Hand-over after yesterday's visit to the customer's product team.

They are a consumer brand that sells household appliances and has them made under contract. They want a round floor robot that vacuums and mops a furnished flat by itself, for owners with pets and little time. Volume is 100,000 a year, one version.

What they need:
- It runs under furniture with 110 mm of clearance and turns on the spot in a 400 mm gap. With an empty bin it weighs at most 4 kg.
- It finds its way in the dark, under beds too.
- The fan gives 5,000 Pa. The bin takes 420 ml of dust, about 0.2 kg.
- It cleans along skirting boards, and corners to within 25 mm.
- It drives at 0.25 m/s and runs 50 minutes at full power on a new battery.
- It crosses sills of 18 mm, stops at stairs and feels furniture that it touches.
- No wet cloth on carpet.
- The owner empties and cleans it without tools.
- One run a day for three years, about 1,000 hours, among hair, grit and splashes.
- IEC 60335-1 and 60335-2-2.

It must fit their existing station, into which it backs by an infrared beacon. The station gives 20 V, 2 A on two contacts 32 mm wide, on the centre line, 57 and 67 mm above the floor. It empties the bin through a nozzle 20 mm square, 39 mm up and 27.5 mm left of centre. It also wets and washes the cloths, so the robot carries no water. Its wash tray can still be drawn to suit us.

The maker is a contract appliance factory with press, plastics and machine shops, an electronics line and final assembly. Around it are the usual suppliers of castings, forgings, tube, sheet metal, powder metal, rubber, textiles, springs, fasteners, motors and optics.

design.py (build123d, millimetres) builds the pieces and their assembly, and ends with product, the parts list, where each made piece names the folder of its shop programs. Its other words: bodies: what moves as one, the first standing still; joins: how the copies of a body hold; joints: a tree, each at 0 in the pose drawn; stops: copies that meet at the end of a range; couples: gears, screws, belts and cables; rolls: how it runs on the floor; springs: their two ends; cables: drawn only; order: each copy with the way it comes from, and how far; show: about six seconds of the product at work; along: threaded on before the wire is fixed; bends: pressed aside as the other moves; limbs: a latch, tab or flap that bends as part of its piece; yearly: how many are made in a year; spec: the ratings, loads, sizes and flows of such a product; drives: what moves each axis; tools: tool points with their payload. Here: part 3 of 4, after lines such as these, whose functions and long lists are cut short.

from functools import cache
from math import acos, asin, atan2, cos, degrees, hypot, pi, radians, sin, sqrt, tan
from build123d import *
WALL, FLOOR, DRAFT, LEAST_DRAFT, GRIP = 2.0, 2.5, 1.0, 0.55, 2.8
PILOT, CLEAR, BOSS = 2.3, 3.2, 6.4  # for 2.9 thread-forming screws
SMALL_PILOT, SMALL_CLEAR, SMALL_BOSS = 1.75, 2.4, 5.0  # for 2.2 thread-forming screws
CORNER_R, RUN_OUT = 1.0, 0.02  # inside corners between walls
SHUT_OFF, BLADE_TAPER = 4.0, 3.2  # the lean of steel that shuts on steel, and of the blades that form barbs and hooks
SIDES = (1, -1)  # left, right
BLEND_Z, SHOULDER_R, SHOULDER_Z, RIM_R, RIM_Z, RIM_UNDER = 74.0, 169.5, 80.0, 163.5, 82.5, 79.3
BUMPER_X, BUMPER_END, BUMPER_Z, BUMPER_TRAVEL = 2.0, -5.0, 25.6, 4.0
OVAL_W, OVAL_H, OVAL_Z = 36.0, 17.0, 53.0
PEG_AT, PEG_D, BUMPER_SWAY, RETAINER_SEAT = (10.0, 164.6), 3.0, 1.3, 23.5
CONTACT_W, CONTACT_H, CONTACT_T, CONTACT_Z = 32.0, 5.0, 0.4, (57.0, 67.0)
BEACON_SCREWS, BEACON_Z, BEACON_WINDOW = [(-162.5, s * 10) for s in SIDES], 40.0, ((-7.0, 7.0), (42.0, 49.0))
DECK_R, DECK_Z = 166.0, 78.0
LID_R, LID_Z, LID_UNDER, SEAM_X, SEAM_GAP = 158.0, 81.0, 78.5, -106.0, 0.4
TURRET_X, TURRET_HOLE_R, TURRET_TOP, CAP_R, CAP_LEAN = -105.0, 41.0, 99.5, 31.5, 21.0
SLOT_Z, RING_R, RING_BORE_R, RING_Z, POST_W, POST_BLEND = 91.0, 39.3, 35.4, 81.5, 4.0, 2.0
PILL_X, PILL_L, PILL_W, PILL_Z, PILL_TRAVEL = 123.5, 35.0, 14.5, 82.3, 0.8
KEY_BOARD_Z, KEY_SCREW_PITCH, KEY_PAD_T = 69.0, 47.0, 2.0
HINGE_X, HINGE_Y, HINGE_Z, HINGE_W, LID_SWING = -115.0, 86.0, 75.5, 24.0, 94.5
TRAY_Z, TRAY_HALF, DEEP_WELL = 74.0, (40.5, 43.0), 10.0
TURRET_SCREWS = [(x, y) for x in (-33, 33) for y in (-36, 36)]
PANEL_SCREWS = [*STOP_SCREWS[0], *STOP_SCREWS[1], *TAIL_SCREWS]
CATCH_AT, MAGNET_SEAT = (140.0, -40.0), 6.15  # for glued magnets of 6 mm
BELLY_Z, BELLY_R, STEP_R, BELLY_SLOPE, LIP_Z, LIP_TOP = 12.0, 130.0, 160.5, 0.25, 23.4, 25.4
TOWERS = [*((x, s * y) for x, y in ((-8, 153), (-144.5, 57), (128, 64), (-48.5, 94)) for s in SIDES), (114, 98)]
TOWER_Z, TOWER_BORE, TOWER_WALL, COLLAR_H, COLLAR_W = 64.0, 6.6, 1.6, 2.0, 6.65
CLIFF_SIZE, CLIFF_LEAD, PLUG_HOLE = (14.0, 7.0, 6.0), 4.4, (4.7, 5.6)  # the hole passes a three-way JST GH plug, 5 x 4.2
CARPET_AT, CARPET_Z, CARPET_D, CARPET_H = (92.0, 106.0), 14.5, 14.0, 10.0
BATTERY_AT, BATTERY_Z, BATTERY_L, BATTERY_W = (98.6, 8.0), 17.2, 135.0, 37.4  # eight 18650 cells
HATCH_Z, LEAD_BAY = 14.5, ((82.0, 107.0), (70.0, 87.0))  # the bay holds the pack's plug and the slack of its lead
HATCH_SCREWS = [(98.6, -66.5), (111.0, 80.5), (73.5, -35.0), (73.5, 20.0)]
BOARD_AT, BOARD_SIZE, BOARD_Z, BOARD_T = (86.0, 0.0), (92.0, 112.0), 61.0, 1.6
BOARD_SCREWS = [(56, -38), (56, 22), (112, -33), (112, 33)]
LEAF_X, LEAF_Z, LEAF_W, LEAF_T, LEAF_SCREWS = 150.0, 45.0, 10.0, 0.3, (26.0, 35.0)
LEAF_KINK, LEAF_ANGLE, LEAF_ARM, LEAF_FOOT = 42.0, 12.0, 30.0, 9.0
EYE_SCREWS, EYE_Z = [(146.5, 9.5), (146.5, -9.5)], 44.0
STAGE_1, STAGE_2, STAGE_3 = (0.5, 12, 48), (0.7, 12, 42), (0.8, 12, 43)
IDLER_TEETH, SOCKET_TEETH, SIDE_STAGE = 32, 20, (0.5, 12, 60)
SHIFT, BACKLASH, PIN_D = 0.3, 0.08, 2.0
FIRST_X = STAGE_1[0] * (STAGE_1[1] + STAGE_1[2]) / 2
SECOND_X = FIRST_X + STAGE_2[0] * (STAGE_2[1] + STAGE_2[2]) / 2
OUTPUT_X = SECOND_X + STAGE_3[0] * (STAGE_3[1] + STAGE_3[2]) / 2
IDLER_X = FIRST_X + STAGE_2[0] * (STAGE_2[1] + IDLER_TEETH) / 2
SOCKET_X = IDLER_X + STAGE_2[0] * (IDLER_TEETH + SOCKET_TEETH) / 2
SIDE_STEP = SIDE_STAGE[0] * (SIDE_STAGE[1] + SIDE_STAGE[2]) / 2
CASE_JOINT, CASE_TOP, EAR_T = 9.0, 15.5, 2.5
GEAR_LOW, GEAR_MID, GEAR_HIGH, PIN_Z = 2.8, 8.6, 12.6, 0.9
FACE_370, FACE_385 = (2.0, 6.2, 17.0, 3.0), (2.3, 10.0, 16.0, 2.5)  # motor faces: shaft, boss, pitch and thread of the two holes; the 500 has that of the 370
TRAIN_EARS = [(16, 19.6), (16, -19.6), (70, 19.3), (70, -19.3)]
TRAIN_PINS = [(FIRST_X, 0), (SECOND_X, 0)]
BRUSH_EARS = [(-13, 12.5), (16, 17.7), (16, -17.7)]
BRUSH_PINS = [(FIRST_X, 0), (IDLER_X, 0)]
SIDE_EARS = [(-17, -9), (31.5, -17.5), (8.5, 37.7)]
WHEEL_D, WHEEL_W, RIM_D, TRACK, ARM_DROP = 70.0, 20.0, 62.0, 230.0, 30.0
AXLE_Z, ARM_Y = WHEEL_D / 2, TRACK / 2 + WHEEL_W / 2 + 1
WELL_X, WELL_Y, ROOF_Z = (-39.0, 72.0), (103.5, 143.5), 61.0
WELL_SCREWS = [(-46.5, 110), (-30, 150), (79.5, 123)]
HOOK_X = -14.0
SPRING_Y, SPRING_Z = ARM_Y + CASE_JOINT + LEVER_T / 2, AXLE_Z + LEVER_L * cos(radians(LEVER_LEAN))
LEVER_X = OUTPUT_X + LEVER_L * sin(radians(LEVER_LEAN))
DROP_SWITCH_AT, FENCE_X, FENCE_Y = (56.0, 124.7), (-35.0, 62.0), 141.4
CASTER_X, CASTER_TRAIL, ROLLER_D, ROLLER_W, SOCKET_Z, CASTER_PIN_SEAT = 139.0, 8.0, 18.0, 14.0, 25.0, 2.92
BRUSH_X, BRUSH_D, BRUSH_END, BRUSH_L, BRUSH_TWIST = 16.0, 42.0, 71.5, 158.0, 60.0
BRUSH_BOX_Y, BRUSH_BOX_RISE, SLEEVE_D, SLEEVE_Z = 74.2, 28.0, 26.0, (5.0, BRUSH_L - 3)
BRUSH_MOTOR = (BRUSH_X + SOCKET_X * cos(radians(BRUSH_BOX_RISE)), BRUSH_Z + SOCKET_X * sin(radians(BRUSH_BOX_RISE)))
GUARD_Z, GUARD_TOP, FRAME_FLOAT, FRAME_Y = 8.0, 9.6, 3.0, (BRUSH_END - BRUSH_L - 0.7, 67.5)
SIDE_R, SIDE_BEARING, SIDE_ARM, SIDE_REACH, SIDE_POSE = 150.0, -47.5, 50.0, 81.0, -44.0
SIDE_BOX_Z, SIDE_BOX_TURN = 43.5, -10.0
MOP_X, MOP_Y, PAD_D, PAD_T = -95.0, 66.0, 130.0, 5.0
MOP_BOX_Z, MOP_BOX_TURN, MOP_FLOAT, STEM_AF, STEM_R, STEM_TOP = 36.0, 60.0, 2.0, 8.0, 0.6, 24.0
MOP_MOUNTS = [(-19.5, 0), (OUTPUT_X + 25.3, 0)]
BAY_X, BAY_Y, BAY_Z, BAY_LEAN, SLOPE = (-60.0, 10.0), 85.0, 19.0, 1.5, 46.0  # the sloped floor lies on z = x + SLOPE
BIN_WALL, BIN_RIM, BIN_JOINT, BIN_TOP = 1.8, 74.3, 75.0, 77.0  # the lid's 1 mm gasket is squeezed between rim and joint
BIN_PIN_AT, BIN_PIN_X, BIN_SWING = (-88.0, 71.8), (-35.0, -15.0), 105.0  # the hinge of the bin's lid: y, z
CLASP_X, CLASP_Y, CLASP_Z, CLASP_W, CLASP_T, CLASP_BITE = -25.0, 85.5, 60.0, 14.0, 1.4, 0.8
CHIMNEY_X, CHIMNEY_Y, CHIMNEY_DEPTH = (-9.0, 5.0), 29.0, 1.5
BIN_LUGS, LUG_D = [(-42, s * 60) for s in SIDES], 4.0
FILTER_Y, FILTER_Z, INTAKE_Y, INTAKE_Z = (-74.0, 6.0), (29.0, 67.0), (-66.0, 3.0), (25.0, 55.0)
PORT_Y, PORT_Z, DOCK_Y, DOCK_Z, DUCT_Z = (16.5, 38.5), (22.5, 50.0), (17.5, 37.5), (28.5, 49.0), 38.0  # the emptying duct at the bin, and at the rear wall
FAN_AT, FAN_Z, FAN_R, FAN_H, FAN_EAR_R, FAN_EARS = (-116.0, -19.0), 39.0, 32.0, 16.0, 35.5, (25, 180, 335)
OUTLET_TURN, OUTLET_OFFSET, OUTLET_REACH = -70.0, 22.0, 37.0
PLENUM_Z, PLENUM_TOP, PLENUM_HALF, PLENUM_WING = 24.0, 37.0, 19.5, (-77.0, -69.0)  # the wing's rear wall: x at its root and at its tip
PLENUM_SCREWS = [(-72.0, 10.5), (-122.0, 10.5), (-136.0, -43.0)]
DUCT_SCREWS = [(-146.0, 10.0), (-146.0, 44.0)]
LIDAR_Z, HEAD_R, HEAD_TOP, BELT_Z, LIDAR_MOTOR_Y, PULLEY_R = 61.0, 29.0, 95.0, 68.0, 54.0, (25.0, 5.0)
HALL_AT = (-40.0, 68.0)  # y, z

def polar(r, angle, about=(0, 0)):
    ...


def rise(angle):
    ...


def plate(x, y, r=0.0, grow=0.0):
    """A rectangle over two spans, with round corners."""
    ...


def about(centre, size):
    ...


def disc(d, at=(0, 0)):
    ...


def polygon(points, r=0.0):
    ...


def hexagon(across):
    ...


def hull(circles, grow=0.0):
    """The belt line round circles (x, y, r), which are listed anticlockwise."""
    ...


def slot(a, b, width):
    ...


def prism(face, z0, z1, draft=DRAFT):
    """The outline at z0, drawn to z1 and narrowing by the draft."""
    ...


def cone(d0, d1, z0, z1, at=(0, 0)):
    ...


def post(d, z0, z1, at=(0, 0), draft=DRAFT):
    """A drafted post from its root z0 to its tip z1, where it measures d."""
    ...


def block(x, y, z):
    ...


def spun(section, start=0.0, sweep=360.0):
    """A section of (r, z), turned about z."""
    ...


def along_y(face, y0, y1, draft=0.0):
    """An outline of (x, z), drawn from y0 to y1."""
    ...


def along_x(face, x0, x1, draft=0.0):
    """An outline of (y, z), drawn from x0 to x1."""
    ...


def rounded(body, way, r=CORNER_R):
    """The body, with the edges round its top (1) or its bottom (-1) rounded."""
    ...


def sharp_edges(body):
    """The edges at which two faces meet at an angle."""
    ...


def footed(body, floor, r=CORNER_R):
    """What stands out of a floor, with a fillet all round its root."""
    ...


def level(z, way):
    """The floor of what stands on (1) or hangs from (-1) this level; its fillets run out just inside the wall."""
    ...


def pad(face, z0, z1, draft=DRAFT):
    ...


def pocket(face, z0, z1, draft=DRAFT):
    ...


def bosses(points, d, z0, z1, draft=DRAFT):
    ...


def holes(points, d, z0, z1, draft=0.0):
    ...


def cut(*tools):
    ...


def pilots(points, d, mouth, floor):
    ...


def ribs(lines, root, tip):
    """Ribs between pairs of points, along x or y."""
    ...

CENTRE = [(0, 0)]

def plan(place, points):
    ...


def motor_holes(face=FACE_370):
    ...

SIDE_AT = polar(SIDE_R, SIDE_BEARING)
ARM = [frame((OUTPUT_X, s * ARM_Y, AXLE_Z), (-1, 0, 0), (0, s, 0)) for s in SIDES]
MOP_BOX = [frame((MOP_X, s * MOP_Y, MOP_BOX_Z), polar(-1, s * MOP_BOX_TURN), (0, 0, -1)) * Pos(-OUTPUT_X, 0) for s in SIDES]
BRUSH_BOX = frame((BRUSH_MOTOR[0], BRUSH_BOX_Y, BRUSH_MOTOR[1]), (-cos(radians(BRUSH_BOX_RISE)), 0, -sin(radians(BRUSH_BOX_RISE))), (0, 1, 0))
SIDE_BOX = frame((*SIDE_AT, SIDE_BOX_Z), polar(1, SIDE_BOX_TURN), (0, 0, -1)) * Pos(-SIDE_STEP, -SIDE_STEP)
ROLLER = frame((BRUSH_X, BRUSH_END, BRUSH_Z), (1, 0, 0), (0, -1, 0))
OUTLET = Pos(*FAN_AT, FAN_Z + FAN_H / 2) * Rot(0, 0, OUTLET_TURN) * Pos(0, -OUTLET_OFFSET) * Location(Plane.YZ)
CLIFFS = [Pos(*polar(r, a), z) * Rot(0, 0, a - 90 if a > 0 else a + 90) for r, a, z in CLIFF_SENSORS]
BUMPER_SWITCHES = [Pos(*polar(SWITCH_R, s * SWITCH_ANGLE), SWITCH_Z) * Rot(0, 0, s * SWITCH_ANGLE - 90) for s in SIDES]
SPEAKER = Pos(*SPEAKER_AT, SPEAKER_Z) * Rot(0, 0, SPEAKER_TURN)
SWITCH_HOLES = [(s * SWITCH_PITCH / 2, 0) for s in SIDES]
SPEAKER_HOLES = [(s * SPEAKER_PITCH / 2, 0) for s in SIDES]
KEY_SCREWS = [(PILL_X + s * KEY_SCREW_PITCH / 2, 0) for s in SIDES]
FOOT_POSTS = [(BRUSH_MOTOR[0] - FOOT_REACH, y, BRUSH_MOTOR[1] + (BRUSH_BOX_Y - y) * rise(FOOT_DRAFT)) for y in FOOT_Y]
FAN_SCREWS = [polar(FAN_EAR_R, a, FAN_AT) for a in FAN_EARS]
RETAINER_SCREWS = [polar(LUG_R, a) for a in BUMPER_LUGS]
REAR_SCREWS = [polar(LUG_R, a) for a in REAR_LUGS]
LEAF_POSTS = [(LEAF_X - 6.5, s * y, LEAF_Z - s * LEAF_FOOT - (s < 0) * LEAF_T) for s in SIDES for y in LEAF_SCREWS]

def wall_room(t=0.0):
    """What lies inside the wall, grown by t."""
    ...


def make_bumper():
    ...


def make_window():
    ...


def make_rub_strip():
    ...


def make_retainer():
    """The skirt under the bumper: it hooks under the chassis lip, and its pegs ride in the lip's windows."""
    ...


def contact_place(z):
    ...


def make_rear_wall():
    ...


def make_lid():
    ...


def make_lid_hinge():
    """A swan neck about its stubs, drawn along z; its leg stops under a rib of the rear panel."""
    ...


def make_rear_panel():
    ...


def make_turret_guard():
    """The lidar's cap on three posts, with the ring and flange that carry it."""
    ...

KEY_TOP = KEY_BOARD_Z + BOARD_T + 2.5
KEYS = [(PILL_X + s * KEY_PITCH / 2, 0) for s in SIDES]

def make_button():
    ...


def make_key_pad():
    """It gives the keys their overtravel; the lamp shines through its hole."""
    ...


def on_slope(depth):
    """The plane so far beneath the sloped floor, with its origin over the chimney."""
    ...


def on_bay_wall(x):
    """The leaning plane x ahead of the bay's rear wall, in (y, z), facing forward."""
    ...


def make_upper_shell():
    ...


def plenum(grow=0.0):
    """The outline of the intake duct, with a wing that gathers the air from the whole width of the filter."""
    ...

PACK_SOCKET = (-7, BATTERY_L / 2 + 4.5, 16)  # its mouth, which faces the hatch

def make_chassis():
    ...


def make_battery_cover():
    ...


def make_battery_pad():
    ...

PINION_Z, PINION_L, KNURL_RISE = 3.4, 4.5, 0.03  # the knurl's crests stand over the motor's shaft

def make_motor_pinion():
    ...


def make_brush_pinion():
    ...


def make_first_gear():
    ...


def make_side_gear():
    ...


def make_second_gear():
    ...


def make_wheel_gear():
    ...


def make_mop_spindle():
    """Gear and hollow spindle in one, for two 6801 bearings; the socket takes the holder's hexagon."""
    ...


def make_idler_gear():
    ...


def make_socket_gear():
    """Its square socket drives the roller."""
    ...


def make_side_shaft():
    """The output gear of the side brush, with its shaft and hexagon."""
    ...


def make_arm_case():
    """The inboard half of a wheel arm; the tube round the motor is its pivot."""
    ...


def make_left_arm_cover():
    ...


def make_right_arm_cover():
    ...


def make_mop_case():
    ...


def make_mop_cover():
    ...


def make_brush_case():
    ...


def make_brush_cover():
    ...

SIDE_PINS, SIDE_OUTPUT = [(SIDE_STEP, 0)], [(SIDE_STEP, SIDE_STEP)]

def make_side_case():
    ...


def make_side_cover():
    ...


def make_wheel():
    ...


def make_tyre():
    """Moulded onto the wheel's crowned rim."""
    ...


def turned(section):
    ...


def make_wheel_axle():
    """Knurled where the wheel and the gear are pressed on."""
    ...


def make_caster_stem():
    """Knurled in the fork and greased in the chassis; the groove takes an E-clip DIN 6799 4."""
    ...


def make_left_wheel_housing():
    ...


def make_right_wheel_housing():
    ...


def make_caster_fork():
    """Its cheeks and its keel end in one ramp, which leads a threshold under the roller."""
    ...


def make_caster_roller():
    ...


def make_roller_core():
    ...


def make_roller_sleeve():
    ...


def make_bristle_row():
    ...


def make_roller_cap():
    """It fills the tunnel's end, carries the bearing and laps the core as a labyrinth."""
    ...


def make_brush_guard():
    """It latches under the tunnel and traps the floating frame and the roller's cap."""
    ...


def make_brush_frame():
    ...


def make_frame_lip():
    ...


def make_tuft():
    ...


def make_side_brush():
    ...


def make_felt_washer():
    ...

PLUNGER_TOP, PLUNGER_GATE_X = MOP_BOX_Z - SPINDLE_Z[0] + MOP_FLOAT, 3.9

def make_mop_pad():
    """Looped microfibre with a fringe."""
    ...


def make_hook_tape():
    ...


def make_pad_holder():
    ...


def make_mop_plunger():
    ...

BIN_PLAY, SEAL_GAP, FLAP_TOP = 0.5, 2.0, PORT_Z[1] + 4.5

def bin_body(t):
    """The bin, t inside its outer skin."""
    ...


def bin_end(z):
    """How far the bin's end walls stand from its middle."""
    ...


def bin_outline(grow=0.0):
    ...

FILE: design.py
BIN_LUG_T, BIN_EAR_T, BIN_PORT = 3.4, 2.4, ((PORT_Y[0] + 2, PORT_Y[1] - 2), (PORT_Z[0] + 2, PORT_Z[1] - 1.5))


def bin_pin_seat():
    """A hexagon, whose flats give way to the pin without stretching the lug."""
    return Pos(*BIN_PIN_AT) * hexagon(PIN_D - 0.06)


@cache
def make_bin():
    """Two ribs in front and two lugs below keep it pressed on its gasket. Its lid hinges at the right end and clasps at the left."""
    y, z = BIN_PIN_AT
    lug = along_x(polygon([(y - 2.7, BIN_RIM), (y - 2.6, z - 1.6), (y - 1.4, z - 2.8), (y + 5, z - 4.6), (y + 5, BIN_RIM)]), -50, 0)
    with BuildPart() as part:
        add(bin_body(0))
        add([prism(plate((0, BAY_X[1] - 0.1), about(y, 2.6)), DECK_Z, 57, BAY_LEAN) for _, y in BIN_LUGS])
        add([Pos(*at, BAY_Z) * spun([(0, 0.5), (LUG_D / 2, 0.5), (LUG_D / 2 - 0.02, -1), (1.1, -3), (0, -3)]) for at in BIN_LUGS])
        add([lug & prism(plate((x, x + way * BIN_LUG_T), (-100, -80)), BIN_RIM, 60, 0.6) for x, way in zip(BIN_PIN_X, SIDES)])
        pad(plate(about(CLASP_X, 8), (80, CLASP_Y - 0.05)), BIN_RIM, CLASP_Z, LEAST_DRAFT)  # the clasp's ledge
        cut(bin_body(BIN_WALL), block((-70, 20), (-95, 95), (BIN_RIM, 80)), along_x(bin_pin_seat(), *BIN_PIN_X))
        pocket(plate((CHIMNEY_X[0] - 1.4, CHIMNEY_X[1] - 2.2), (-CHIMNEY_Y, CHIMNEY_Y), 2), 25, 56, 0)
        cut(*(on_bay_wall(0) * prism(plate(*spans, 2), 0, 5, 0) for spans in ((FILTER_Y, FILTER_Z), BIN_PORT)))
    return part.part


def finger_wells(t):
    return [rounded(prism(plate(about(-22, 26), about(s * 24, 28), 6, t), BIN_TOP, BIN_TOP - 14 - t, 2), -1, CORNER_R + t) for s in SIDES]


BIN_EARS = [(x + way * (BIN_LUG_T + 0.25), x + way * (BIN_LUG_T + 0.25 + BIN_EAR_T)) for x, way in zip(BIN_PIN_X, SIDES)]


def clasp_window():
    """The way from above to the barb; it tapers on its three open sides."""
    blade = prism(plate(about(CLASP_X, 6.3), (CLASP_Y - CLASP_BITE - 0.35, CLASP_Y + 3), 0, (BIN_TOP - CLASP_Z) * rise(BLADE_TAPER)), BIN_TOP, CLASP_Z, BLADE_TAPER)
    return blade & prism(plate(about(CLASP_X, CLASP_W), (80, CLASP_Y + 0.35)), BIN_TOP, CLASP_Z, LEAST_DRAFT)


@cache
def make_bin_lid():
    """The web between its two wells is the handle. The heels of its ears stop on the bin's wall; a fingertip lifts the clasp off its ledge."""
    (y, z), foot = BIN_PIN_AT, CLASP_Z - 3.5
    gap = -y - bin_end(z + y + bin_end(z))
    heel = polar(gap * sqrt(2), -45 - BIN_SWING, BIN_PIN_AT)
    ear = along_x(polygon([(heel[0] - 0.1, BIN_JOINT), heel, (y + 1.2, heel[1]), (y + 2.6, z - 1.2), (y + 2.7, BIN_JOINT)]), -50, 0)
    barb = polygon([(CLASP_Y - CLASP_BITE - 0.2, CLASP_Z), (CLASP_Y - CLASP_BITE - 0.15, CLASP_Z - 0.6), (CLASP_Y + 0.3, CLASP_Z - 3), (CLASP_Y + 0.3, CLASP_Z)])
    with BuildPart() as part:
        with BuildSketch(Plane.XY.offset(BIN_JOINT)):
            add([bin_outline(), plate((BIN_EARS[0][0], BIN_EARS[1][0]), (heel[0] - 0.1, -80)), plate(about(CLASP_X, CLASP_W), (80, CLASP_Y + CLASP_T))])
        extrude(amount=BIN_TOP - BIN_JOINT)
        add([ear & prism(plate(x, (-100, -80)), BIN_JOINT, 60, 0.6) for x in BIN_EARS])
        cut(along_x(disc(PIN_D + 0.2, BIN_PIN_AT), *BIN_PIN_X))
        pad(plate(about(CLASP_X, CLASP_W), (CLASP_Y, CLASP_Y + CLASP_T)), BIN_JOINT, foot, LEAST_DRAFT)
        add(along_x(barb, *about(CLASP_X, 6)))
        cut(clasp_window())
        ribs([((x, -76), (x, 76)) for x in (BAY_X[0] + 8, BAY_X[1] - 6.5)], BIN_JOINT, FILTER_Z[1] + 1)  # keep it flat on its gasket
        add([footed(wall, level(BIN_JOINT, -1)) for wall in finger_wells(BIN_WALL)])
        cut(*finger_wells(0))
    return part.part


def gasket(outside, windows, thickness):
    with BuildPart() as part:
        with BuildSketch():
            add(outside)
            add(windows, mode=Mode.SUBTRACT)
        extrude(amount=thickness)
    return part.part


@cache
def make_bin_gasket():
    windows = [plate((FILTER_Y[0] - 1.4, FILTER_Y[1] + 1.4), (INTAKE_Z[0], FILTER_Z[1] + 1.4), 2), plate(PORT_Y, (PORT_Z[0], FLAP_TOP + 0.5), 1)]
    return gasket(plate((FILTER_Y[0] - 4.5, PORT_Y[1] + 5), (PORT_Z[0] - 3.1, FILTER_Z[1] + 6), 3), windows, 3)


@cache
def make_lid_gasket():
    return gasket(bin_outline(), [bin_outline(-3.1)], 1)


@cache
def make_duct_gasket():
    return gasket(plate((INTAKE_Y[0] - 4, PORT_Y[1] + 4), (PORT_Z[0] - 3.5, INTAKE_Z[1] + 4), 3), [plate(INTAKE_Y, INTAKE_Z, 3), plate(PORT_Y, PORT_Z, 1.5)], 1.5)

@cache
def make_inlet_gasket():
    inside = about(0, (CHIMNEY_X[1] - CHIMNEY_X[0] - 0.8) * sqrt(2)), (-CHIMNEY_Y, CHIMNEY_Y)
    return gasket(plate(*inside, 1, 4.1), [plate(*inside, 1)], 3)


@cache
def make_fan_gasket():
    return gasket(disc(42), [disc(32)], 3)


@cache
def make_inlet_flap():
    return gasket(plate((-10, 16), about(0, 2 * CHIMNEY_Y + 5), 2), [], 1)


@cache
def make_emptying_flap():
    return gasket(plate((PORT_Y[0] + 0.6, PORT_Y[1] - 0.6), (PORT_Z[0] + 0.6, FLAP_TOP), 1.5), [], 1)


def intake_body(t):
    """The intake duct, t inside its outer skin: tall at the bin, low under the fan."""
    body = prism(plenum(-t), PLENUM_Z, INTAKE_Z[1] + 2.5 - t, BAY_LEAN)
    body = body.cut(rounded(prism(plate((-200, -79 + t), (-60, 30)), 70, PLENUM_TOP - t, BAY_LEAN), -1, CORNER_R + t))
    return body.fillet(CORNER_R, sharp_edges(body).filter_by(lambda edge: edge.center().Z > PLENUM_Z + 1)) if t == WALL else body


@cache
def make_intake_duct():
    with BuildPart() as part:
        add(intake_body(0))
        add([prism(slot(at, (at[0], FAN_AT[1]), 7.4), PLENUM_Z, PLENUM_Z + EAR_T) for at in PLENUM_SCREWS])
        cut(intake_body(WALL), intake_mouth())
        add([post(BOSS - 0.6, PLENUM_TOP - 1, z, at) for at in FAN_SCREWS for z in (FAN_Z, PLENUM_TOP - 7)])
        pilots(FAN_SCREWS, PILOT, FAN_Z, PLENUM_TOP - 5.8)
        holes(PLENUM_SCREWS, CLEAR, PLENUM_Z, PLENUM_Z + EAR_T)
        holes([FAN_AT], 31, PLENUM_TOP - WALL, PLENUM_TOP)
    return part.part


def intake_mouth():
    return prism(plate((BAY_X[0] - 7.2, -55), INTAKE_Y), PLENUM_Z, INTAKE_Z[1], BLADE_TAPER)


EXHAUST = [(OUTLET_REACH - 5, 20.06, 16.06, 0.0), (86, 21.1, 17.1, 0.0), (140, 56, 33, 7.2)]  # along the outlet: width, height, rise
EXHAUST_GAP = 3.0


def exhaust_body(t):
    return Solid.make_loft([(Pos(0, lift, z) * plate(about(0, w), about(0, h), 1.5, t)).outer_wire() for z, w, h, lift in EXHAUST], ruled=True)


@cache
def make_exhaust_duct():
    """z runs along the fan's outlet; the flared end stands off the rear wall, so the air spreads over all the vents."""
    with BuildPart() as part:
        add(exhaust_body(1.6))
        cut(exhaust_body(0))
        add(OUTLET.inverse() * wall_room(-EXHAUST_GAP), mode=Mode.INTERSECT)
    return part.part


def emptying_bore(grow=0.0):
    """Wide and tall at the bin; its floor rises over the chassis lip."""
    ends = [(BAY_X[0] - 1, plate(PORT_Y, PORT_Z, 1.5, grow)), (-RIM_R - 8, plate((DOCK_Y[0] + 0.1, DOCK_Y[1] - 0.1), (DOCK_Z[0], DOCK_Z[1] - 0.1), 1.5, grow))]
    return Solid.make_loft([(Plane.YZ.offset(x) * face).outer_wire() for x, face in ends], ruled=True)


@cache
def make_emptying_duct():
    t = 1.8
    with BuildPart() as part:
        for z in (PORT_Z[0] - t - 1, PORT_Z[1] + t):
            pad(plate((-175, -55), (PORT_Y[0] - t, PORT_Y[1] + t)), DUCT_Z, z, 0.6)
        cut(along_y(polygon([(-50, 10), (-50, PORT_Z[0] - t), (BAY_X[0] - 1, PORT_Z[0] - t), (-RIM_R - 8, DOCK_Z[0] - t), (-180, DOCK_Z[0] - t), (-180, 10)]), 0, 50))
        pad(slot(*DUCT_SCREWS, 7.4), DUCT_Z, DUCT_Z - WALL)
        holes(DUCT_SCREWS, CLEAR, DUCT_Z - WALL, DUCT_Z)
        cut(emptying_bore(), on_bay_wall(-WALL - 1) * block((0, 60), (0, 80), (0, 20)))
        add(wall_room(-0.3), mode=Mode.INTERSECT)
    return part.part


# Stampings
def strip_section(points, thickness, radius):
    """A bent strip: the points are corners of its inner face, which lies to the right of the way."""
    ways = [atan2(b[1] - a[1], b[0] - a[0]) for a, b in zip(points, points[1:])]
    normals = [ways[0], *((a + b) / 2 for a, b in zip(ways, ways[1:])), ways[-1]]
    spread = [1, *(1 / cos((b - a) / 2) for a, b in zip(ways, ways[1:])), 1]
    outer = [(x - thickness * k * sin(a), y + thickness * k * cos(a)) for (x, y), a, k in zip(points, normals, spread)]
    with BuildSketch() as sketch:
        with BuildLine():
            FilletPolyline(*points, radius=radius)
            FilletPolyline(*outer, radius=radius + thickness)
            Line(points[0], outer[0])
            Line(points[-1], outer[-1])
        make_face()
    return sketch.face()


CONTACT_LEG, CONTACT_BEND, CONTACT_R = 6.0, 102.0, 0.8


@cache
def make_contact():
    """Its legs lean inward, and spring behind the wall."""
    half = CONTACT_W / 2 - CONTACT_T
    tip = polar(CONTACT_LEG, CONTACT_BEND - 90)
    with BuildPart() as part:
        pad(Rot(0, 0, 90) * strip_section([(-half + tip[1], -tip[0]), (-half, 0), (half, 0), (half - tip[1], -tip[0])], CONTACT_T, CONTACT_R), -1.8, 1.8, 0)
    return part.part


LEAF_R, LEAF_ROOT, LEAF_HEEL = 1.8, 21.5, 11.0


@cache
def make_bumper_spring():
    """A leaf on a screwed foot; z = 0 is the middle of the blade."""
    tip = polar(LEAF_ARM, 90 - LEAF_ANGLE, (0, LEAF_KINK))
    with BuildPart() as part:
        pad(strip_section([(LEAF_T, LEAF_ROOT), (LEAF_T, LEAF_KINK), (tip[0] + LEAF_T, tip[1])], LEAF_T, LEAF_R), -LEAF_W / 2, LEAF_W / 2, 0)
        foot = strip_section([(0, -LEAF_W / 2), (0, LEAF_T - LEAF_FOOT), (-LEAF_HEEL, LEAF_T - LEAF_FOOT)], LEAF_T, LEAF_R)
        add(along_y(foot, LEAF_ROOT, LEAF_KINK - 3))
        holes([(x - LEAF_X, y) for x, y, _ in LEAF_POSTS[:2]], SMALL_CLEAR, -LEAF_FOOT - 1, -LEAF_FOOT + 1)
    return part.part


# Boards
BOARD_CORNER = 10.0


def board_outline():
    x, y = about(BOARD_AT[0], BOARD_SIZE[0]), about(BOARD_AT[1], BOARD_SIZE[1])
    return [(x[0], y[0]), (x[1] - BOARD_CORNER, y[0]), (x[1], y[0] + BOARD_CORNER), (x[1], y[1] - BOARD_CORNER), (x[1] - BOARD_CORNER, y[1]), (x[0], y[1])]


@cache
def make_main_board():
    with BuildPart() as part:
        pad(polygon(board_outline()), 0, BOARD_T, 0)
        holes(BOARD_SCREWS, SMALL_CLEAR, 0, BOARD_T)
    return part.part


KEY_BOARD = about(PILL_X, 55), about(0, 25)


@cache
def make_key_board():
    with BuildPart() as part:
        pad(plate(*KEY_BOARD), 0, BOARD_T, 0)
        holes(KEY_SCREWS, SMALL_CLEAR, 0, BOARD_T)
    return part.part


# Coil springs: wire, outside, active coils, free length
WHEEL_SPRING, MOP_SPRING = (0.8, 7.0, 40, 43.0), (0.6, 6.6, 7, 14.0)
SPRING_X = HOOK_X - 3.1  # the hooks bear on the back of the post and on the near edge of the lever's hole
WHEEL_SPRING_L, MOP_SPRING_Z, MOP_SPRING_L = round(LEVER_X - 1.2 - SPRING_X, 1), STEM_TOP + 4.6, 9.9


def make_wheel_spring():
    return ring(WHEEL_SPRING[1] - 2 * WHEEL_SPRING[0], WHEEL_SPRING[1], WHEEL_SPRING_L)


def make_mop_spring():
    return ring(MOP_SPRING[1] - 2 * MOP_SPRING[0], MOP_SPRING[1], MOP_SPRING_L)


# Bought parts
@cache
def screw(d, length, head, height, point=0.0):
    """A pan head screw; thread-forming ones have a point."""
    tip = [(0.1 * d, -length), (d / 2, point - length)] if point else [(0.38 * d, -length), (d / 2, 0.12 * d - length)]
    with BuildPart() as part:
        add(spun([(0, -length), *tip, (d / 2, 0), (head / 2, 0), (head / 2, 0.5 * height), (0.32 * head, height), (0, height)]))
        cut(*(Rot(0, 0, a) * block(about(0, 0.5 * head), about(0, 0.12 * head), (0.45 * height, height)) for a in (0, 90)))
    return part.part


def tapping(d, length):
    return screw(d, length, *{2.2: (4.2, 1.83, 1.76), 2.9: (5.5, 2.41, 2.32)}[d])


@cache
def ring(bore, outside, length, edge=0.0):
    """A bush, washer, race, magnet or pin, standing on z = 0."""
    r0, r1 = bore / 2, outside / 2
    flank = [(r1 - edge, 0), (r1, edge), (r1, length - edge), (r1 - edge, length)] if edge else [(r1, 0), (r1, length)]
    return turned([(r0, 0), *flank, (r0, length)])


@cache
def make_e_clip():
    with BuildPart() as part:
        add(ring(4, 9, 0.7))
        cut(block((0, 5), (-1.67, 1.67), (0, 1)))
    return part.part


@cache
def motor(d, length, face):
    """The can of a brushed motor; its face is z = 0, and it lies below."""
    bore, boss = face[0] / 2 + 0.05, face[1] / 2
    with BuildPart() as part:
        add(spun([(bore, 1.7), (boss, 1.7), (boss, 0), (d / 2 - 0.8, 0), (d / 2, -0.8), (d / 2, -length), (3.2, -length), (3.2, -length - 1), (bore, -length - 1),
                  (bore, 2.5 - length), (d / 2 - 3.2, 2.5 - length), (d / 2 - 3.2, -4), (bore, -4)]))
        holes(motor_holes(face), face[3], 0, -3.5)
        add([block(about(s * (d / 2 - 3), 0.5), about(0, 2), (-length, -length - 1.6)) for s in SIDES])  # terminals
    return part.part


@cache
def rotor(d, length, face, tail=0.5):
    core, shaft, knurl, tip = d / 2 - 3.7, face[0] / 2, (face[0] + KNURL_RISE) / 2, PINION_Z + PINION_L
    return turned([(0, tip), (knurl - 0.15, tip), (knurl, tip - 0.3), (knurl, PINION_Z), (shaft, PINION_Z - 0.3), (shaft, -4.3), (core, -4.3), (core, 5.5 - length),
                   (2.5, 5.5 - length), (2.5, 2.8 - length), (shaft, 2.8 - length), (shaft, -length - tail), (0, -length - tail)])


MOTOR_370, MOTOR_385, MOTOR_500 = (24.4, 30.8, FACE_370), (27.7, 38.0, FACE_385), (32.0, 19.5, FACE_370)


@cache
def make_encoder_board():
    with BuildPart() as part:
        pad(disc(23), 0, -1, 0)
        holes(CENTRE, 6.6, 0, -1)
        cut(*(block(about(s * (MOTOR_370[0] / 2 - 3), 0.5), about(0, 2), (0, -1)) for s in SIDES))
        add([block(about(0, 4), (-9.2, -6.2), (-1, -2.6)), block(about(0, 10), (6.5, 11), (-1, -4.2))])  # Hall sensor, socket
    return part.part


@cache
def make_fan_housing():
    """The spiral case of the blower, with its stator and driver board on top."""
    spout = Pos(0, 0, FAN_H / 2) * Rot(0, 0, OUTLET_TURN) * Pos(0, -OUTLET_OFFSET) * Location(Plane.YZ)
    with BuildPart() as part:
        add([cone(2 * FAN_R, 2 * FAN_R, 0, FAN_H), spout * prism(plate(about(0, 20), about(0, FAN_H), 1.5), 0, OUTLET_REACH, 0)])
        add([prism(slot(polar(FAN_EAR_R, a), polar(FAN_R - 2, a), 7), 0, WALL, 0) for a in FAN_EARS])
        holes([polar(FAN_EAR_R, a) for a in FAN_EARS], CLEAR, 0, WALL)
        cut(cone(2 * FAN_R - 3, 2 * FAN_R - 3, 3.1, FAN_H - 1.5), spout * block(about(0, 17), about(0, FAN_H - 3), (0, OUTLET_REACH)), cone(30, 30, 0, 3.5))
        pad(polygon([polar(20, a) for a in (20, 100, 160, 230, 300)], 3), FAN_H, FAN_H + 1.2, 0)
        add([cone(9, 9, FAN_H, FAN_H + 4), cone(14, 14, FAN_H - 1.5, 8), block((-5, 5), (-17, -12), (FAN_H + 1.2, FAN_H + 4.4))])
        holes(CENTRE, 3.1, 8, FAN_H + 3)
    return part.part


@cache
def make_fan_impeller():
    with BuildPart() as part:
        add(spun([(0, 5), (9, 6), (9.5, 12.6), (25, 12.6), (25, 13.8), (7.5, 13.8), (7.5, 7.7), (1.5, 7.7), (1.5, FAN_H + 2.8), (0, FAN_H + 2.8)]))
        add([Rot(0, 0, 40 * k) * prism(slot((13, 0), polar(24, 35), 1), 4.1, 12.6, 0) for k in range(9)])
    return part.part


@cache
def make_lidar_base():
    with BuildPart() as part:
        pad(hull([(0, 0, 35), (0, LIDAR_MOTOR_Y, 12.5)]), LIDAR_Z, LIDAR_Z + 3.5, 0)
        add([prism(slot(at, CENTRE[0], 7), LIDAR_Z, LIDAR_Z + 3.5, 0) for at in TURRET_SCREWS])
        bosses(TURRET_SCREWS, 6.4, LIDAR_Z + 3.5, TRAY_Z - WALL, 0)
        holes(TURRET_SCREWS, PILOT, TRAY_Z, LIDAR_Z + 1.5)
        add(Pos(0, 0, LIDAR_Z + 3.5) * ring(18, 30, 7))  # the bearing, round the power coil
        holes([(0, LIDAR_MOTOR_Y)], 6, LIDAR_Z, LIDAR_Z + 3.5)
        add(block((-8, 2), (-39, -33), (LIDAR_Z, LIDAR_Z + 3.5)))  # socket
    return part.part


@cache
def make_lidar_head():
    groove = PULLEY_R[0] - 1
    with BuildPart() as part:
        add(spun([(0, LIDAR_Z + 10.6), (15.1, LIDAR_Z + 10.6), (15.1, BELT_Z - 2.5), (groove + 1.5, BELT_Z - 2.5), (groove + 1.5, BELT_Z - 1.2), (groove, BELT_Z - 1.2), (groove, BELT_Z + 1.2),
                  (groove + 1.5, BELT_Z + 1.2), (groove + 1.5, TRAY_Z - 1), (HEAD_R, TRAY_Z - 1), (HEAD_R, HEAD_TOP - 2), (HEAD_R - 1.5, HEAD_TOP), (0, HEAD_TOP)]))
        cut(block((20, 30), (-5.5, 19), (RING_Z - 1, SLOT_Z)))
        add([along_x(disc(d, (y, 86)), 20, 22.5) for d, y in ((6, -1), (8, 13))])  # laser, lens
    return part.part


@cache
def make_lidar_motor():
    return turned([(1.05, 0), (12.2, 0), (12.2, -12.3), (0, -12.3), (0, -8.2), (1.05, -8.2)])


@cache
def make_lidar_pulley():
    z, groove = BELT_Z - LIDAR_Z, PULLEY_R[1] - 1
    return turned([(0, -8), (1, -8), (1, z - 2.5), (groove + 1.5, z - 2.5), (groove + 1.5, z - 1.2), (groove, z - 1.2), (groove, z + 1.2), (groove + 1.5, z + 1.2), (groove + 1.5, z + 2.5), (0, z + 2.5)])


@cache
def make_lidar_belt():
    wheels = [(0, 0, PULLEY_R[0]), (0, LIDAR_MOTOR_Y, PULLEY_R[1])]
    return gasket(hull(wheels, 1), [hull(wheels, -1)], 2)


@cache
def make_battery():
    with BuildPart() as part:
        add(along_y(plate(about(0, BATTERY_W), (0, BATTERY_W), 9), -BATTERY_L / 2, BATTERY_L / 2))
        fillet(part.faces().filter_by(Axis.Y).edges(), CORNER_R)  # its shrink sleeve turns in over the ends
        pad(plate(about(PACK_SOCKET[0], 16), about(PACK_SOCKET[1], 9)), PACK_SOCKET[2], PACK_SOCKET[2] + 11, 0)  # keyed socket
    return part.part


@cache
def make_microswitch():
    with BuildPart() as part:
        pad(plate(about(0, 19.8), (-2.9, 7.3), 0.5), 0, 6.4, 0)
        holes(SWITCH_HOLES, 2.35, 0, 6.4)
        add([block(about(x, 0.6), (-6, -2.9), (2, 4.4)) for x in (-8, 0.8, 8)])
        cut(make_switch_lever())
    return part.part


LEVER_FREE, LEVER_PRESSED = 13.0, 10.3  # its tip from the screws: free, and as a raised wheel arm holds it; the switch trips at 11.8


@cache
def make_switch_lever(tip=LEVER_FREE):
    with BuildPart() as part:
        pad(strip_section([(-8.5, 3.5), (-8.5, 8.6), (10.5, tip)], 0.3, 0.5), 1.4, 5, 0)
    return part.part


@cache
def make_key_switch():
    with BuildPart() as part:
        pad(plate(about(0, 5.1), about(0, 5.1)), 0, 1.2, 0)
        bosses(CENTRE, 2, 1.2, 2.5, 0)
    return part.part


@cache
def make_cliff_sensor():
    with BuildPart() as part:
        pad(plate(about(0, CLIFF_SIZE[0]), about(0, CLIFF_SIZE[1]), 1), 0, CLIFF_SIZE[2], 0.6)
        holes([(s * 3.2, 0) for s in SIDES], 4, 0, 1)
    return part.part


@cache
def make_carpet_sensor():
    with BuildPart() as part:
        add(post(CARPET_D, 0, CARPET_H, draft=0))
        holes(CENTRE, 10, 0, 0.6)
    return part.part


@cache
def make_front_sensor():
    with BuildPart() as part:
        pad(plate((143, 160), about(0, 28), 2), EYE_Z, EYE_Z + WALL, 0)
        pad(plate((152, 161), about(0, 30), 1), EYE_Z + WALL, OVAL_Z + 7, 0)
        add([along_x(disc(5, (y, OVAL_Z)), 161, 163) for y in (-10, -3.5, 3.5, 10)])
        holes(EYE_SCREWS, SMALL_CLEAR, EYE_Z, EYE_Z + WALL)
    return part.part


@cache
def make_beacon_receiver():
    """Two eyes that look out through the rear wall, by which the robot backs into its station."""
    x, z = BEACON_SCREWS[0][0], sum(BEACON_WINDOW[1]) / 2
    with BuildPart() as part:
        pad(slot(*BEACON_SCREWS, 6), BEACON_Z, BEACON_Z + WALL, 0)
        pad(plate((x - 6, x + 4), about(0, 13), 1), BEACON_Z, BEACON_WINDOW[1][1], 0)
        add([along_x(disc(4.6, (s * 3.2, z)), x - 6, x - 9) for s in SIDES])
        holes(BEACON_SCREWS, SMALL_CLEAR, BEACON_Z, BEACON_Z + WALL)
    return part.part


@cache
def make_hall_switch():
    with BuildPart() as part:
        pad(plate(about(0, 12), about(0, 8), 1), 0, 3, 0)
    return part.part


@cache
def make_speaker():
    with BuildPart() as part:
        pad(plate(about(0, 34), about(0, 20), 4), 0, 9, 0)
        pad(slot(*SPEAKER_HOLES, 6), 0, WALL, 0)
        holes(SPEAKER_HOLES, SMALL_CLEAR, 0, WALL)
        pocket(slot((-7, 0), (7, 0), 15), 9, 7.5, 25)
    return part.part


@cache
def make_filter():
    """A pleated cartridge in a soft frame, which seals in the bin; z = 0 is the outside of the bin."""
    count, span = 18, (FILTER_Y[0] + 1.5, FILTER_Y[1] - 1.5)
    with BuildPart() as part:
        pad(plate(FILTER_Y, FILTER_Z, 2, 0.3), 0, 10, 0)
        pad(plate(FILTER_Y, FILTER_Z, 2, 1.2), -1, 0, 0)
        pocket(plate(FILTER_Y, FILTER_Z, 2, -1.5), -1, 10, 0)
        pad(plate(about(sum(FILTER_Y) / 2, 20), (FILTER_Z[1] - 11, FILTER_Z[1] + 1), 3), -1.6, -0.6, 0)  # pull tab
        pitch = (span[1] - span[0]) / count
        pleat = lambda y, s: polygon([(y + s * 0.35, 0.5), (y + s * 0.75, 0.5), (y + s * (pitch / 2 - 0.1), 8), (y + s * (pitch / 2 - 0.5), 8)])
        add([along_y(pleat(span[0] + pitch * (k + 0.5), s), FILTER_Z[0] + 1, FILTER_Z[1] - 1) for k in range(count) for s in SIDES])
    return part.part


@cache
def make_mesh():
    """The frame of a nylon screen; its spigot grips the filter's inner end."""
    with BuildPart() as part:
        pad(plate(FILTER_Y, FILTER_Z, 2), 10, 11.2, 0)
        pad(plate(FILTER_Y, FILTER_Z, 2, -1.3), 8.2, 10, 0)
        with Locations((sum(FILTER_Y) / 2, sum(FILTER_Z) / 2, 10)), GridLocations(25.5, 17.5, 3, 2):
            Box(23.5, 15.5, 4, mode=Mode.SUBTRACT)
    return part.part


# Places of the copies
def meshed(angle, own, other, line):
    """How a gear stands that meets one standing at this angle, seen from it along the line."""
    return line + 180 - 180 / other - (angle - line) * own / other


def at(x, y=0.0, z=0.0, turn=0.0):
    return Pos(x, y, z) * Rot(0, 0, turn)


def from_above(points, z):
    return [Pos(*p, z) for p in points]


def from_below(points, z):
    return [Pos(*p, z) * Rot(180, 0, 0) for p in points]


SECOND_TURN = meshed(0, STAGE_3[2], STAGE_3[1], 180)
FIRST_TURN = meshed(SECOND_TURN, STAGE_2[2], STAGE_2[1], 180)
PINION_TURN = meshed(FIRST_TURN, STAGE_1[2], STAGE_1[1], 180)
IDLER_TURN = meshed(BRUSH_BOX_RISE, SOCKET_TEETH, IDLER_TEETH, 180)
BRUSH_FIRST_TURN = meshed(IDLER_TURN, IDLER_TEETH, STAGE_2[1], 180)
SHAFT_TURN = SIDE_BOX_TURN - SIDE_POSE
SIDE_GEAR_TURN = meshed(SHAFT_TURN, SIDE_STAGE[2], SIDE_STAGE[1], -90)
TRAINS = [*ARM, *MOP_BOX]
BOXES = [*TRAINS, BRUSH_BOX, SIDE_BOX]
PINION_TURNS = [PINION_TURN] * 4 + [meshed(SIDE_GEAR_TURN, SIDE_STAGE[2], SIDE_STAGE[1], 180)]
WHEEL_MOTORS = [ARM[0], ARM[1] * Rot(0, 0, 180)]
MOPS = [Pos(MOP_X, s * MOP_Y) for s in SIDES]
BUMPER = Pos(BUMPER_X, 0)
BLADE_TURN = 30
ROW_TURNS = [BLADE_TURN + 60 + 120 * k for k in range(3)]
SIDE_BRUSH = at(*SIDE_AT, 0, SIDE_POSE)
TURRET = Pos(TURRET_X, 0)
CASTER_AXLE = Pos(CASTER_X - CASTER_TRAIL, 0, ROLLER_D / 2) * Rot(90, 0, 0)
SWITCHES = [*BUMPER_SWITCHES, Pos(*DROP_SWITCH_AT, ROOF_Z), Pos(DROP_SWITCH_AT[0], -DROP_SWITCH_AT[1], ROOF_Z + 6.4) * Rot(180, 0, 0)]
SWITCH_SCREWS = [*(p * Pos(*h, 6.4) for p in BUMPER_SWITCHES for h in SWITCH_HOLES), *(Pos(DROP_SWITCH_AT[0] + x, s * DROP_SWITCH_AT[1], ROOF_Z + 6.4) for s in SIDES for x, _ in SWITCH_HOLES)]
BIN_BACK = on_bay_wall(SEAL_GAP)
INLET_FLAP = on_slope(-BIN_PLAY - BIN_WALL)
BIN_FRONT = Pos(BAY_X[1], 0, DECK_Z) * Rot(0, BAY_LEAN, 0) * Pos(0, HALL_AT[0], HALL_AT[1] - DECK_Z) * Location(Plane.YZ)
LIP_PLACE = Pos(BRUSH_X - 22.5, sum(FRAME_Y) / 2, GUARD_TOP + 1.2) * Rot(0, -DRAFT, 0) * Pos(0, 0, -10.5) * Location(Plane.YZ)

# Sockets of the main board: edge (the way the mouth faces), place along it, JST series
SOCKETS = {"left wheel": (90, 54, "PH"), "left drop": (90, 67.5, "GH"), "left mop": (90, 76.5, "PH"), "speaker": (90, 85.5, "GH"), "charge": (90, 94.5, "PH"), "battery": (90, 109, "VH"),
           "right wheel": (-90, 54, "PH"), "right drop": (-90, 67.5, "GH"), "right mop": (-90, 76.5, "PH"), "fan": (-90, 88.5, "VH"), "lidar": (-90, 101.5, "GH"), "side brush": (-90, 113, "PH"),
           "left cliff": (0, 39, "GH"), "carpet": (0, 29.5, "GH"), "left bumper": (0, 20.5, "GH"), "front sensor": (0, 9.5, "GH"), "keys": (0, -9, "GH"),
           "right bumper": (0, -20.5, "GH"), "front cliff": (0, -29.5, "GH"), "right cliff": (0, -39, "GH"),
           "tail cliff": (180, 49.5, "GH"), "main brush": (180, 40, "XH"), "beacon": (180, 28, "GH"), "bin": (180, -34, "GH")}
KEY_SOCKET = (PILL_X + 16.5, KEY_BOARD[1][0])


def mouth(name, out=0.0):
    """The point so far in front of a socket."""
    way, along = SOCKETS[name][:2]
    x, y = polar(BOARD_SIZE[way % 180 // 90] / 2 + out, way, BOARD_AT)
    return (round(x, 2), along, BOARD_Z + BOARD_T + 2.4) if way % 180 == 0 else (along, round(y, 2), BOARD_Z + BOARD_T + 2.4)


if __name__ == "__main__":
    assembly = Compound(children=[
        Location() * make_chassis(),  # Chassis-1
        Location() * make_upper_shell(),  # Upper shell-1
        Location() * make_rear_wall(),  # Rear wall-1
        BUMPER * make_bumper(),  # Bumper-1
        BUMPER * make_rub_strip(),  # Rub strip-1
        BUMPER * make_window(),  # Window-1
        BUMPER * make_retainer(),  # Bumper retainer-1
        Location() * make_lid(),  # Lid-1
        *[Pos(HINGE_X, s * HINGE_Y, HINGE_Z) * Rot(90, 0, 0) * make_lid_hinge() for s in SIDES],  # Lid hinge
        *[Pos(*CATCH_AT, z) * ring(0, 6, 2, 0.15) for z in (LID_UNDER - 2, LID_UNDER - 4.2)],  # Catch magnet
        Location() * make_rear_panel(),  # Rear panel-1
        TURRET * make_turret_guard(),  # Turret guard-1
        Location() * make_button(),  # Button-1
        Pos(0, 0, KEY_TOP) * make_key_pad(),  # Key pad-1
        Pos(0, 0, KEY_BOARD_Z) * make_key_board(),  # Key board-1
        *[Pos(*p, KEY_BOARD_Z + BOARD_T) * make_key_switch() for p in KEYS],  # Key switch
        Pos(0, 0, BOARD_Z) * make_main_board(),  # Main board-1
        Pos(*BATTERY_AT, BATTERY_Z) * make_battery(),  # Battery-1
        Location() * make_battery_cover(),  # Battery cover-1
        Pos(*BATTERY_AT, HATCH_Z + WALL) * make_battery_pad(),  # Battery pad-1
        *[p * make_arm_case() for p in ARM],  # Arm case
        ARM[0] * make_left_arm_cover(),  # Left arm cover-1
        ARM[1] * make_right_arm_cover(),  # Right arm cover-1
        Location() * make_left_wheel_housing(),  # Left wheel housing-1
        Location() * make_right_wheel_housing(),  # Right wheel housing-1
        *[p * motor(*MOTOR_370) for p in WHEEL_MOTORS],  # Wheel motor
        *[p * rotor(*MOTOR_370, 4.2) for p in WHEEL_MOTORS],  # Wheel rotor
        *[p * Pos(0, 0, -MOTOR_370[1]) * make_encoder_board() for p in WHEEL_MOTORS],  # Encoder board
        *[p * Pos(0, 0, -MOTOR_370[1] - 4.2) * ring(PIN_D, 11, 2.6) for p in WHEEL_MOTORS],  # Encoder disc
        *[p * at(0, 0, PINION_Z, turn) * make_motor_pinion() for p, turn in zip([*TRAINS, SIDE_BOX], PINION_TURNS)],  # Motor pinion
        BRUSH_BOX * at(0, 0, PINION_Z, meshed(BRUSH_FIRST_TURN, STAGE_1[2], STAGE_1[1], 180)) * make_brush_pinion(),  # Brush pinion-1
        *[p * at(FIRST_X, turn=turn) * make_first_gear() for p, turn in zip(BOXES, [FIRST_TURN] * 4 + [BRUSH_FIRST_TURN])],  # First gear
        *[p * at(SECOND_X, turn=SECOND_TURN) * make_second_gear() for p in TRAINS],  # Second gear
        *[p * Pos(*pin, PIN_Z) * ring(0, PIN_D, 14, 0.2) for p, pins in zip(BOXES, [TRAIN_PINS] * 4 + [BRUSH_PINS, SIDE_PINS]) for pin in pins],  # Gear pin
        *[p * at(OUTPUT_X) * make_wheel_gear() for p in ARM],  # Wheel gear
        *[p * at(OUTPUT_X) * make_wheel_axle() for p in ARM],  # Wheel axle
        *[p * at(OUTPUT_X, 0, -1 - WHEEL_W / 2) * make_wheel() for p in ARM],  # Wheel
        *[p * at(OUTPUT_X, 0, -1 - WHEEL_W / 2) * make_tyre() for p in ARM],  # Tyre
        *[p * ring(6, 9, 7, 0.3) for p in (*(a * at(OUTPUT_X, 0, -4.4) for a in ARM), SIDE_BOX * at(*SIDE_OUTPUT[0], 13))],  # Long bush
        *[p * ring(4, 7, 4, 0.3) for p in (*(a * at(OUTPUT_X, 0, 9.5) for a in ARM), BRUSH_BOX * at(SOCKET_X, 0, 12.8))],  # Short bush
        *[Pos(SPRING_X, s * SPRING_Y, SPRING_Z) * Rot(0, 90, 0) * make_wheel_spring() for s in SIDES],  # Wheel spring
        Pos(CASTER_X, 0) * make_caster_fork(),  # Caster fork-1
        Pos(CASTER_X, 0) * make_caster_stem(),  # Caster stem-1
        Pos(CASTER_X, 0, SOCKET_Z + 14.22) * make_e_clip(),  # Caster clip-1
        CASTER_AXLE * make_caster_roller(),  # Caster roller-1
        CASTER_AXLE * Pos(0, 0, -10) * ring(0, 3, 20, 0.3),  # Caster pin-1
        *[p * make_mop_case() for p in MOP_BOX],  # Mop case
        *[p * make_mop_cover() for p in MOP_BOX],  # Mop cover
        *[p * motor(*MOTOR_370) for p in MOP_BOX],  # Mop motor
        *[p * rotor(*MOTOR_370) for p in MOP_BOX],  # Mop rotor
        *[p * at(OUTPUT_X) * make_mop_spindle() for p in MOP_BOX],  # Mop spindle
        *[p * at(OUTPUT_X, 0, z) * ring(12, 14.9, 5) for p in MOP_BOX for z in (-3, 13.5)],  # Mop bearing inner
        *[p * at(OUTPUT_X, 0, z) * ring(15.3, 21, 5, 0.3) for p in MOP_BOX for z in (-3, 13.5)],  # Mop bearing outer
        *[p * at(OUTPUT_X, 0, 18.8) * ring(11.6, 18.2, 3) for p in MOP_BOX],  # Mop seal
        *[p * make_mop_plunger() for p in MOPS],  # Mop plunger

        *[p * Pos(0, 0, MOP_SPRING_Z) * make_mop_spring() for p in MOPS],  # Mop spring
        *[p * Pos(0, 0, STEM_TOP) * ring(0, 6, 3, 0.15) for p in MOPS],  # Mop magnet
        *[p * Pos(0, 0, PLUNGER_TOP) * ring(2.7, 6, 0.5) for p in MOPS],  # Plunger washer
        *[p * make_pad_holder() for p in MOPS],  # Pad holder
        *[p * Pos(0, 0, STEM_TOP - 8) * ring(0, 5, 8, 0.4) for p in MOPS],  # Keeper
        *[p * Pos(0, 0, PAD_T) * make_hook_tape() for p in MOPS],  # Hook tape
        *[p * make_mop_pad() for p in MOPS],  # Mop pad
        BRUSH_BOX * make_brush_case(),  # Brush case-1
        BRUSH_BOX * make_brush_cover(),  # Brush cover-1
        BRUSH_BOX * motor(*MOTOR_385),  # Brush motor-1
        BRUSH_BOX * rotor(*MOTOR_385),  # Brush rotor-1
        BRUSH_BOX * at(IDLER_X, turn=IDLER_TURN) * make_idler_gear(),  # Idler gear-1
        BRUSH_BOX * at(SOCKET_X, turn=BRUSH_BOX_RISE) * make_socket_gear(),  # Socket gear-1
        BRUSH_BOX * at(SOCKET_X, 0, 1) * ring(12, 15, 4, 0.3),  # Socket bush-1
        ROLLER * make_roller_core(),  # Roller core-1
        ROLLER * at(0, turn=BLADE_TURN) * make_roller_sleeve(),  # Roller sleeve-1
        *[ROLLER * at(0, 0, SLEEVE_Z[0] + 0.5, turn - BRUSH_TWIST / 2) * make_bristle_row() for turn in ROW_TURNS],  # Bristle row
        ROLLER * make_roller_cap(),  # Roller cap-1
        ROLLER * Pos(0, 0, BRUSH_L - 5) * ring(10, 12.9, 5),  # Roller bearing inner-1
        ROLLER * Pos(0, 0, BRUSH_L - 5) * ring(13.35, 19, 5, 0.3),  # Roller bearing outer-1
        Location() * make_brush_guard(),  # Brush guard-1
        Location() * make_brush_frame(),  # Brush frame-1
        LIP_PLACE * make_frame_lip(),  # Frame lip-1
        SIDE_BOX * make_side_case(),  # Side case-1
        SIDE_BOX * make_side_cover(),  # Side cover-1
        SIDE_BOX * motor(*MOTOR_500),  # Side motor-1
        SIDE_BOX * rotor(*MOTOR_500),  # Side rotor-1
        SIDE_BOX * at(SIDE_STEP, turn=SIDE_GEAR_TURN) * make_side_gear(),  # Side gear-1
        SIDE_BOX * at(*SIDE_OUTPUT[0], 0, SHAFT_TURN) * make_side_shaft(),  # Side shaft-1
        SIDE_BOX * at(*SIDE_OUTPUT[0], 21) * make_felt_washer(),  # Felt washer-1
        SIDE_BRUSH * make_side_brush(),  # Side brush-1
        *[SIDE_BRUSH * Rot(0, 0, 120 * k) * make_tuft() for k in range(3)],  # Tuft
        Location() * make_bin(),  # Bin-1
        Location() * make_bin_lid(),  # Bin lid-1
        Pos(0, 0, BIN_JOINT - 1) * make_lid_gasket(),  # Lid gasket-1
        Pos(BIN_PIN_X[0], *BIN_PIN_AT) * Rot(0, 90, 0) * ring(0, PIN_D, 20, 0.2),  # Bin pin-1
        BIN_BACK * make_filter(),  # Filter-1
        BIN_BACK * make_mesh(),  # Mesh-1
        BIN_BACK * Pos(0, 0, -3) * make_bin_gasket(),  # Bin gasket-1
        BIN_BACK * Pos(0, 0, -1) * make_emptying_flap(),  # Emptying flap-1
        INLET_FLAP * make_inlet_flap(),  # Inlet flap-1
        BIN_FRONT * Pos(0, 0, -BIN_PLAY - BIN_WALL - 2) * ring(0, 6, 2, 0.15),  # Bin magnet-1
        BIN_FRONT * Pos(0, 0, WALL) * make_hall_switch(),  # Hall switch-1
        on_slope(CHIMNEY_DEPTH) * Pos(2.2, 0) * make_inlet_gasket(),  # Inlet gasket-1
        on_bay_wall(-WALL - 1.5) * make_duct_gasket(),  # Duct gasket-1
        Location() * make_intake_duct(),  # Intake duct-1
        Pos(*FAN_AT, PLENUM_TOP) * make_fan_gasket(),  # Fan gasket-1
        Pos(*FAN_AT, FAN_Z) * make_fan_housing(),  # Fan housing-1
        Pos(*FAN_AT, FAN_Z) * make_fan_impeller(),  # Fan impeller-1
        OUTLET * make_exhaust_duct(),  # Exhaust duct-1
        Location() * make_emptying_duct(),  # Emptying duct-1
        TURRET * make_lidar_base(),  # Lidar base-1
        TURRET * Rot(0, 0, -24) * make_lidar_head(),  # Lidar head-1
        TURRET * Pos(0, LIDAR_MOTOR_Y, LIDAR_Z) * make_lidar_motor(),  # Lidar motor-1
        TURRET * Pos(0, LIDAR_MOTOR_Y, LIDAR_Z) * make_lidar_pulley(),  # Lidar pulley-1
        TURRET * Pos(0, 0, BELT_Z - 1) * make_lidar_belt(),  # Lidar belt-1
        *[p * make_cliff_sensor() for p in CLIFFS],  # Cliff sensor
        Pos(*CARPET_AT, CARPET_Z) * make_carpet_sensor(),  # Carpet sensor-1
        Location() * make_front_sensor(),  # Front sensor-1
        Location() * make_beacon_receiver(),  # Beacon receiver-1
        SPEAKER * make_speaker(),  # Speaker-1
        *[p * make_microswitch() for p in SWITCHES],  # Microswitch
        *[p * make_switch_lever() for p in SWITCHES[:2]],  # Bumper lever
        *[p * make_switch_lever(LEVER_PRESSED) for p in SWITCHES[2:]],  # Drop lever
        *[Pos(LEAF_X, 0, LEAF_Z) * Rot(90 - 90 * s, 0, 0) * make_bumper_spring() for s in SIDES],  # Bumper spring
        *[contact_place(z) * make_contact() for z in CONTACT_Z],  # Charging contact
        *[p * Pos(*h, WALL) * screw(3, 5, 5.6, 2.4) for p in (*TRAINS, SIDE_BOX) for h in motor_holes()],  # Motor screw
        *[BRUSH_BOX * Pos(*h, WALL) * screw(2.5, 5, 5, 2.1) for h in motor_holes(FACE_385)],  # Brush motor screw
        *[p * Pos(*e, CASE_JOINT + EAR_T) * tapping(2.2, 9.5) for p, ears in zip(BOXES, [TRAIN_EARS] * 4 + [BRUSH_EARS]) for e in ears],  # Case screw
        *[p * tapping(2.9, 9.5) for p in from_above([(x, s * y) for s in SIDES for x, y in WELL_SCREWS], AXLE_Z + EAR_T)],  # Housing screw
        *[p * tapping(2.9, 9.5) for box in MOP_BOX for p in from_above(plan(box, MOP_MOUNTS), MOP_BOX_Z)],  # Mop drive screw
        *[p * tapping(2.9, 13) for p in from_above(plan(SIDE_BOX, SIDE_EARS), SIDE_BOX_Z - CASE_JOINT + EAR_T)],  # Side drive screw
        *[Pos(x, y, 2 * BRUSH_MOTOR[1] + EAR_T + 0.2 - z) * tapping(2.9, 9.5) for x, y, z in FOOT_POSTS],  # Brush drive screw
        *[p * tapping(2.9, 9.5) for p in from_above(PLENUM_SCREWS, PLENUM_Z + EAR_T) + from_above(DUCT_SCREWS, DUCT_Z)],  # Duct screw
        *[p * tapping(2.9, 9.5) for p in from_above(FAN_SCREWS, FAN_Z + WALL)],  # Fan screw
        *[p * tapping(2.2, 6.5) for p in from_above(BOARD_SCREWS, BOARD_Z + BOARD_T)],  # Board screw
        *[p * tapping(2.9, 13) for p in from_above([(TURRET_X + x, y) for x, y in TURRET_SCREWS], TRAY_Z + WALL)],  # Lidar screw
        *[p * tapping(2.9, 9.5) for p in from_below(TOWERS, TOWER_Z - WALL)],  # Shell screw
        *[p * tapping(2.2, 6.5) for p in from_below(PANEL_SCREWS, TRAY_Z - 1.5)],  # Panel screw
        *[p * tapping(2.2, 6.5) for p in from_below(KEY_SCREWS, KEY_BOARD_Z)],  # Key board screw
        *[p * tapping(2.2, 6.5) for p in from_below(REAR_SCREWS, LIP_Z)],  # Rear wall screw
        *[BUMPER * p * tapping(2.2, 6.5) for p in from_below(RETAINER_SCREWS, RETAINER_SEAT)],  # Retainer screw
        *[p * tapping(2.2, 6.5) for p in from_below(HATCH_SCREWS, HATCH_Z)],  # Hatch screw
        *[p * tapping(2.2, 13) for p in SWITCH_SCREWS],  # Switch screw
        *[Pos(x, y, z + LEAF_T) * tapping(2.2, 6.5) for x, y, z in LEAF_POSTS],  # Spring screw
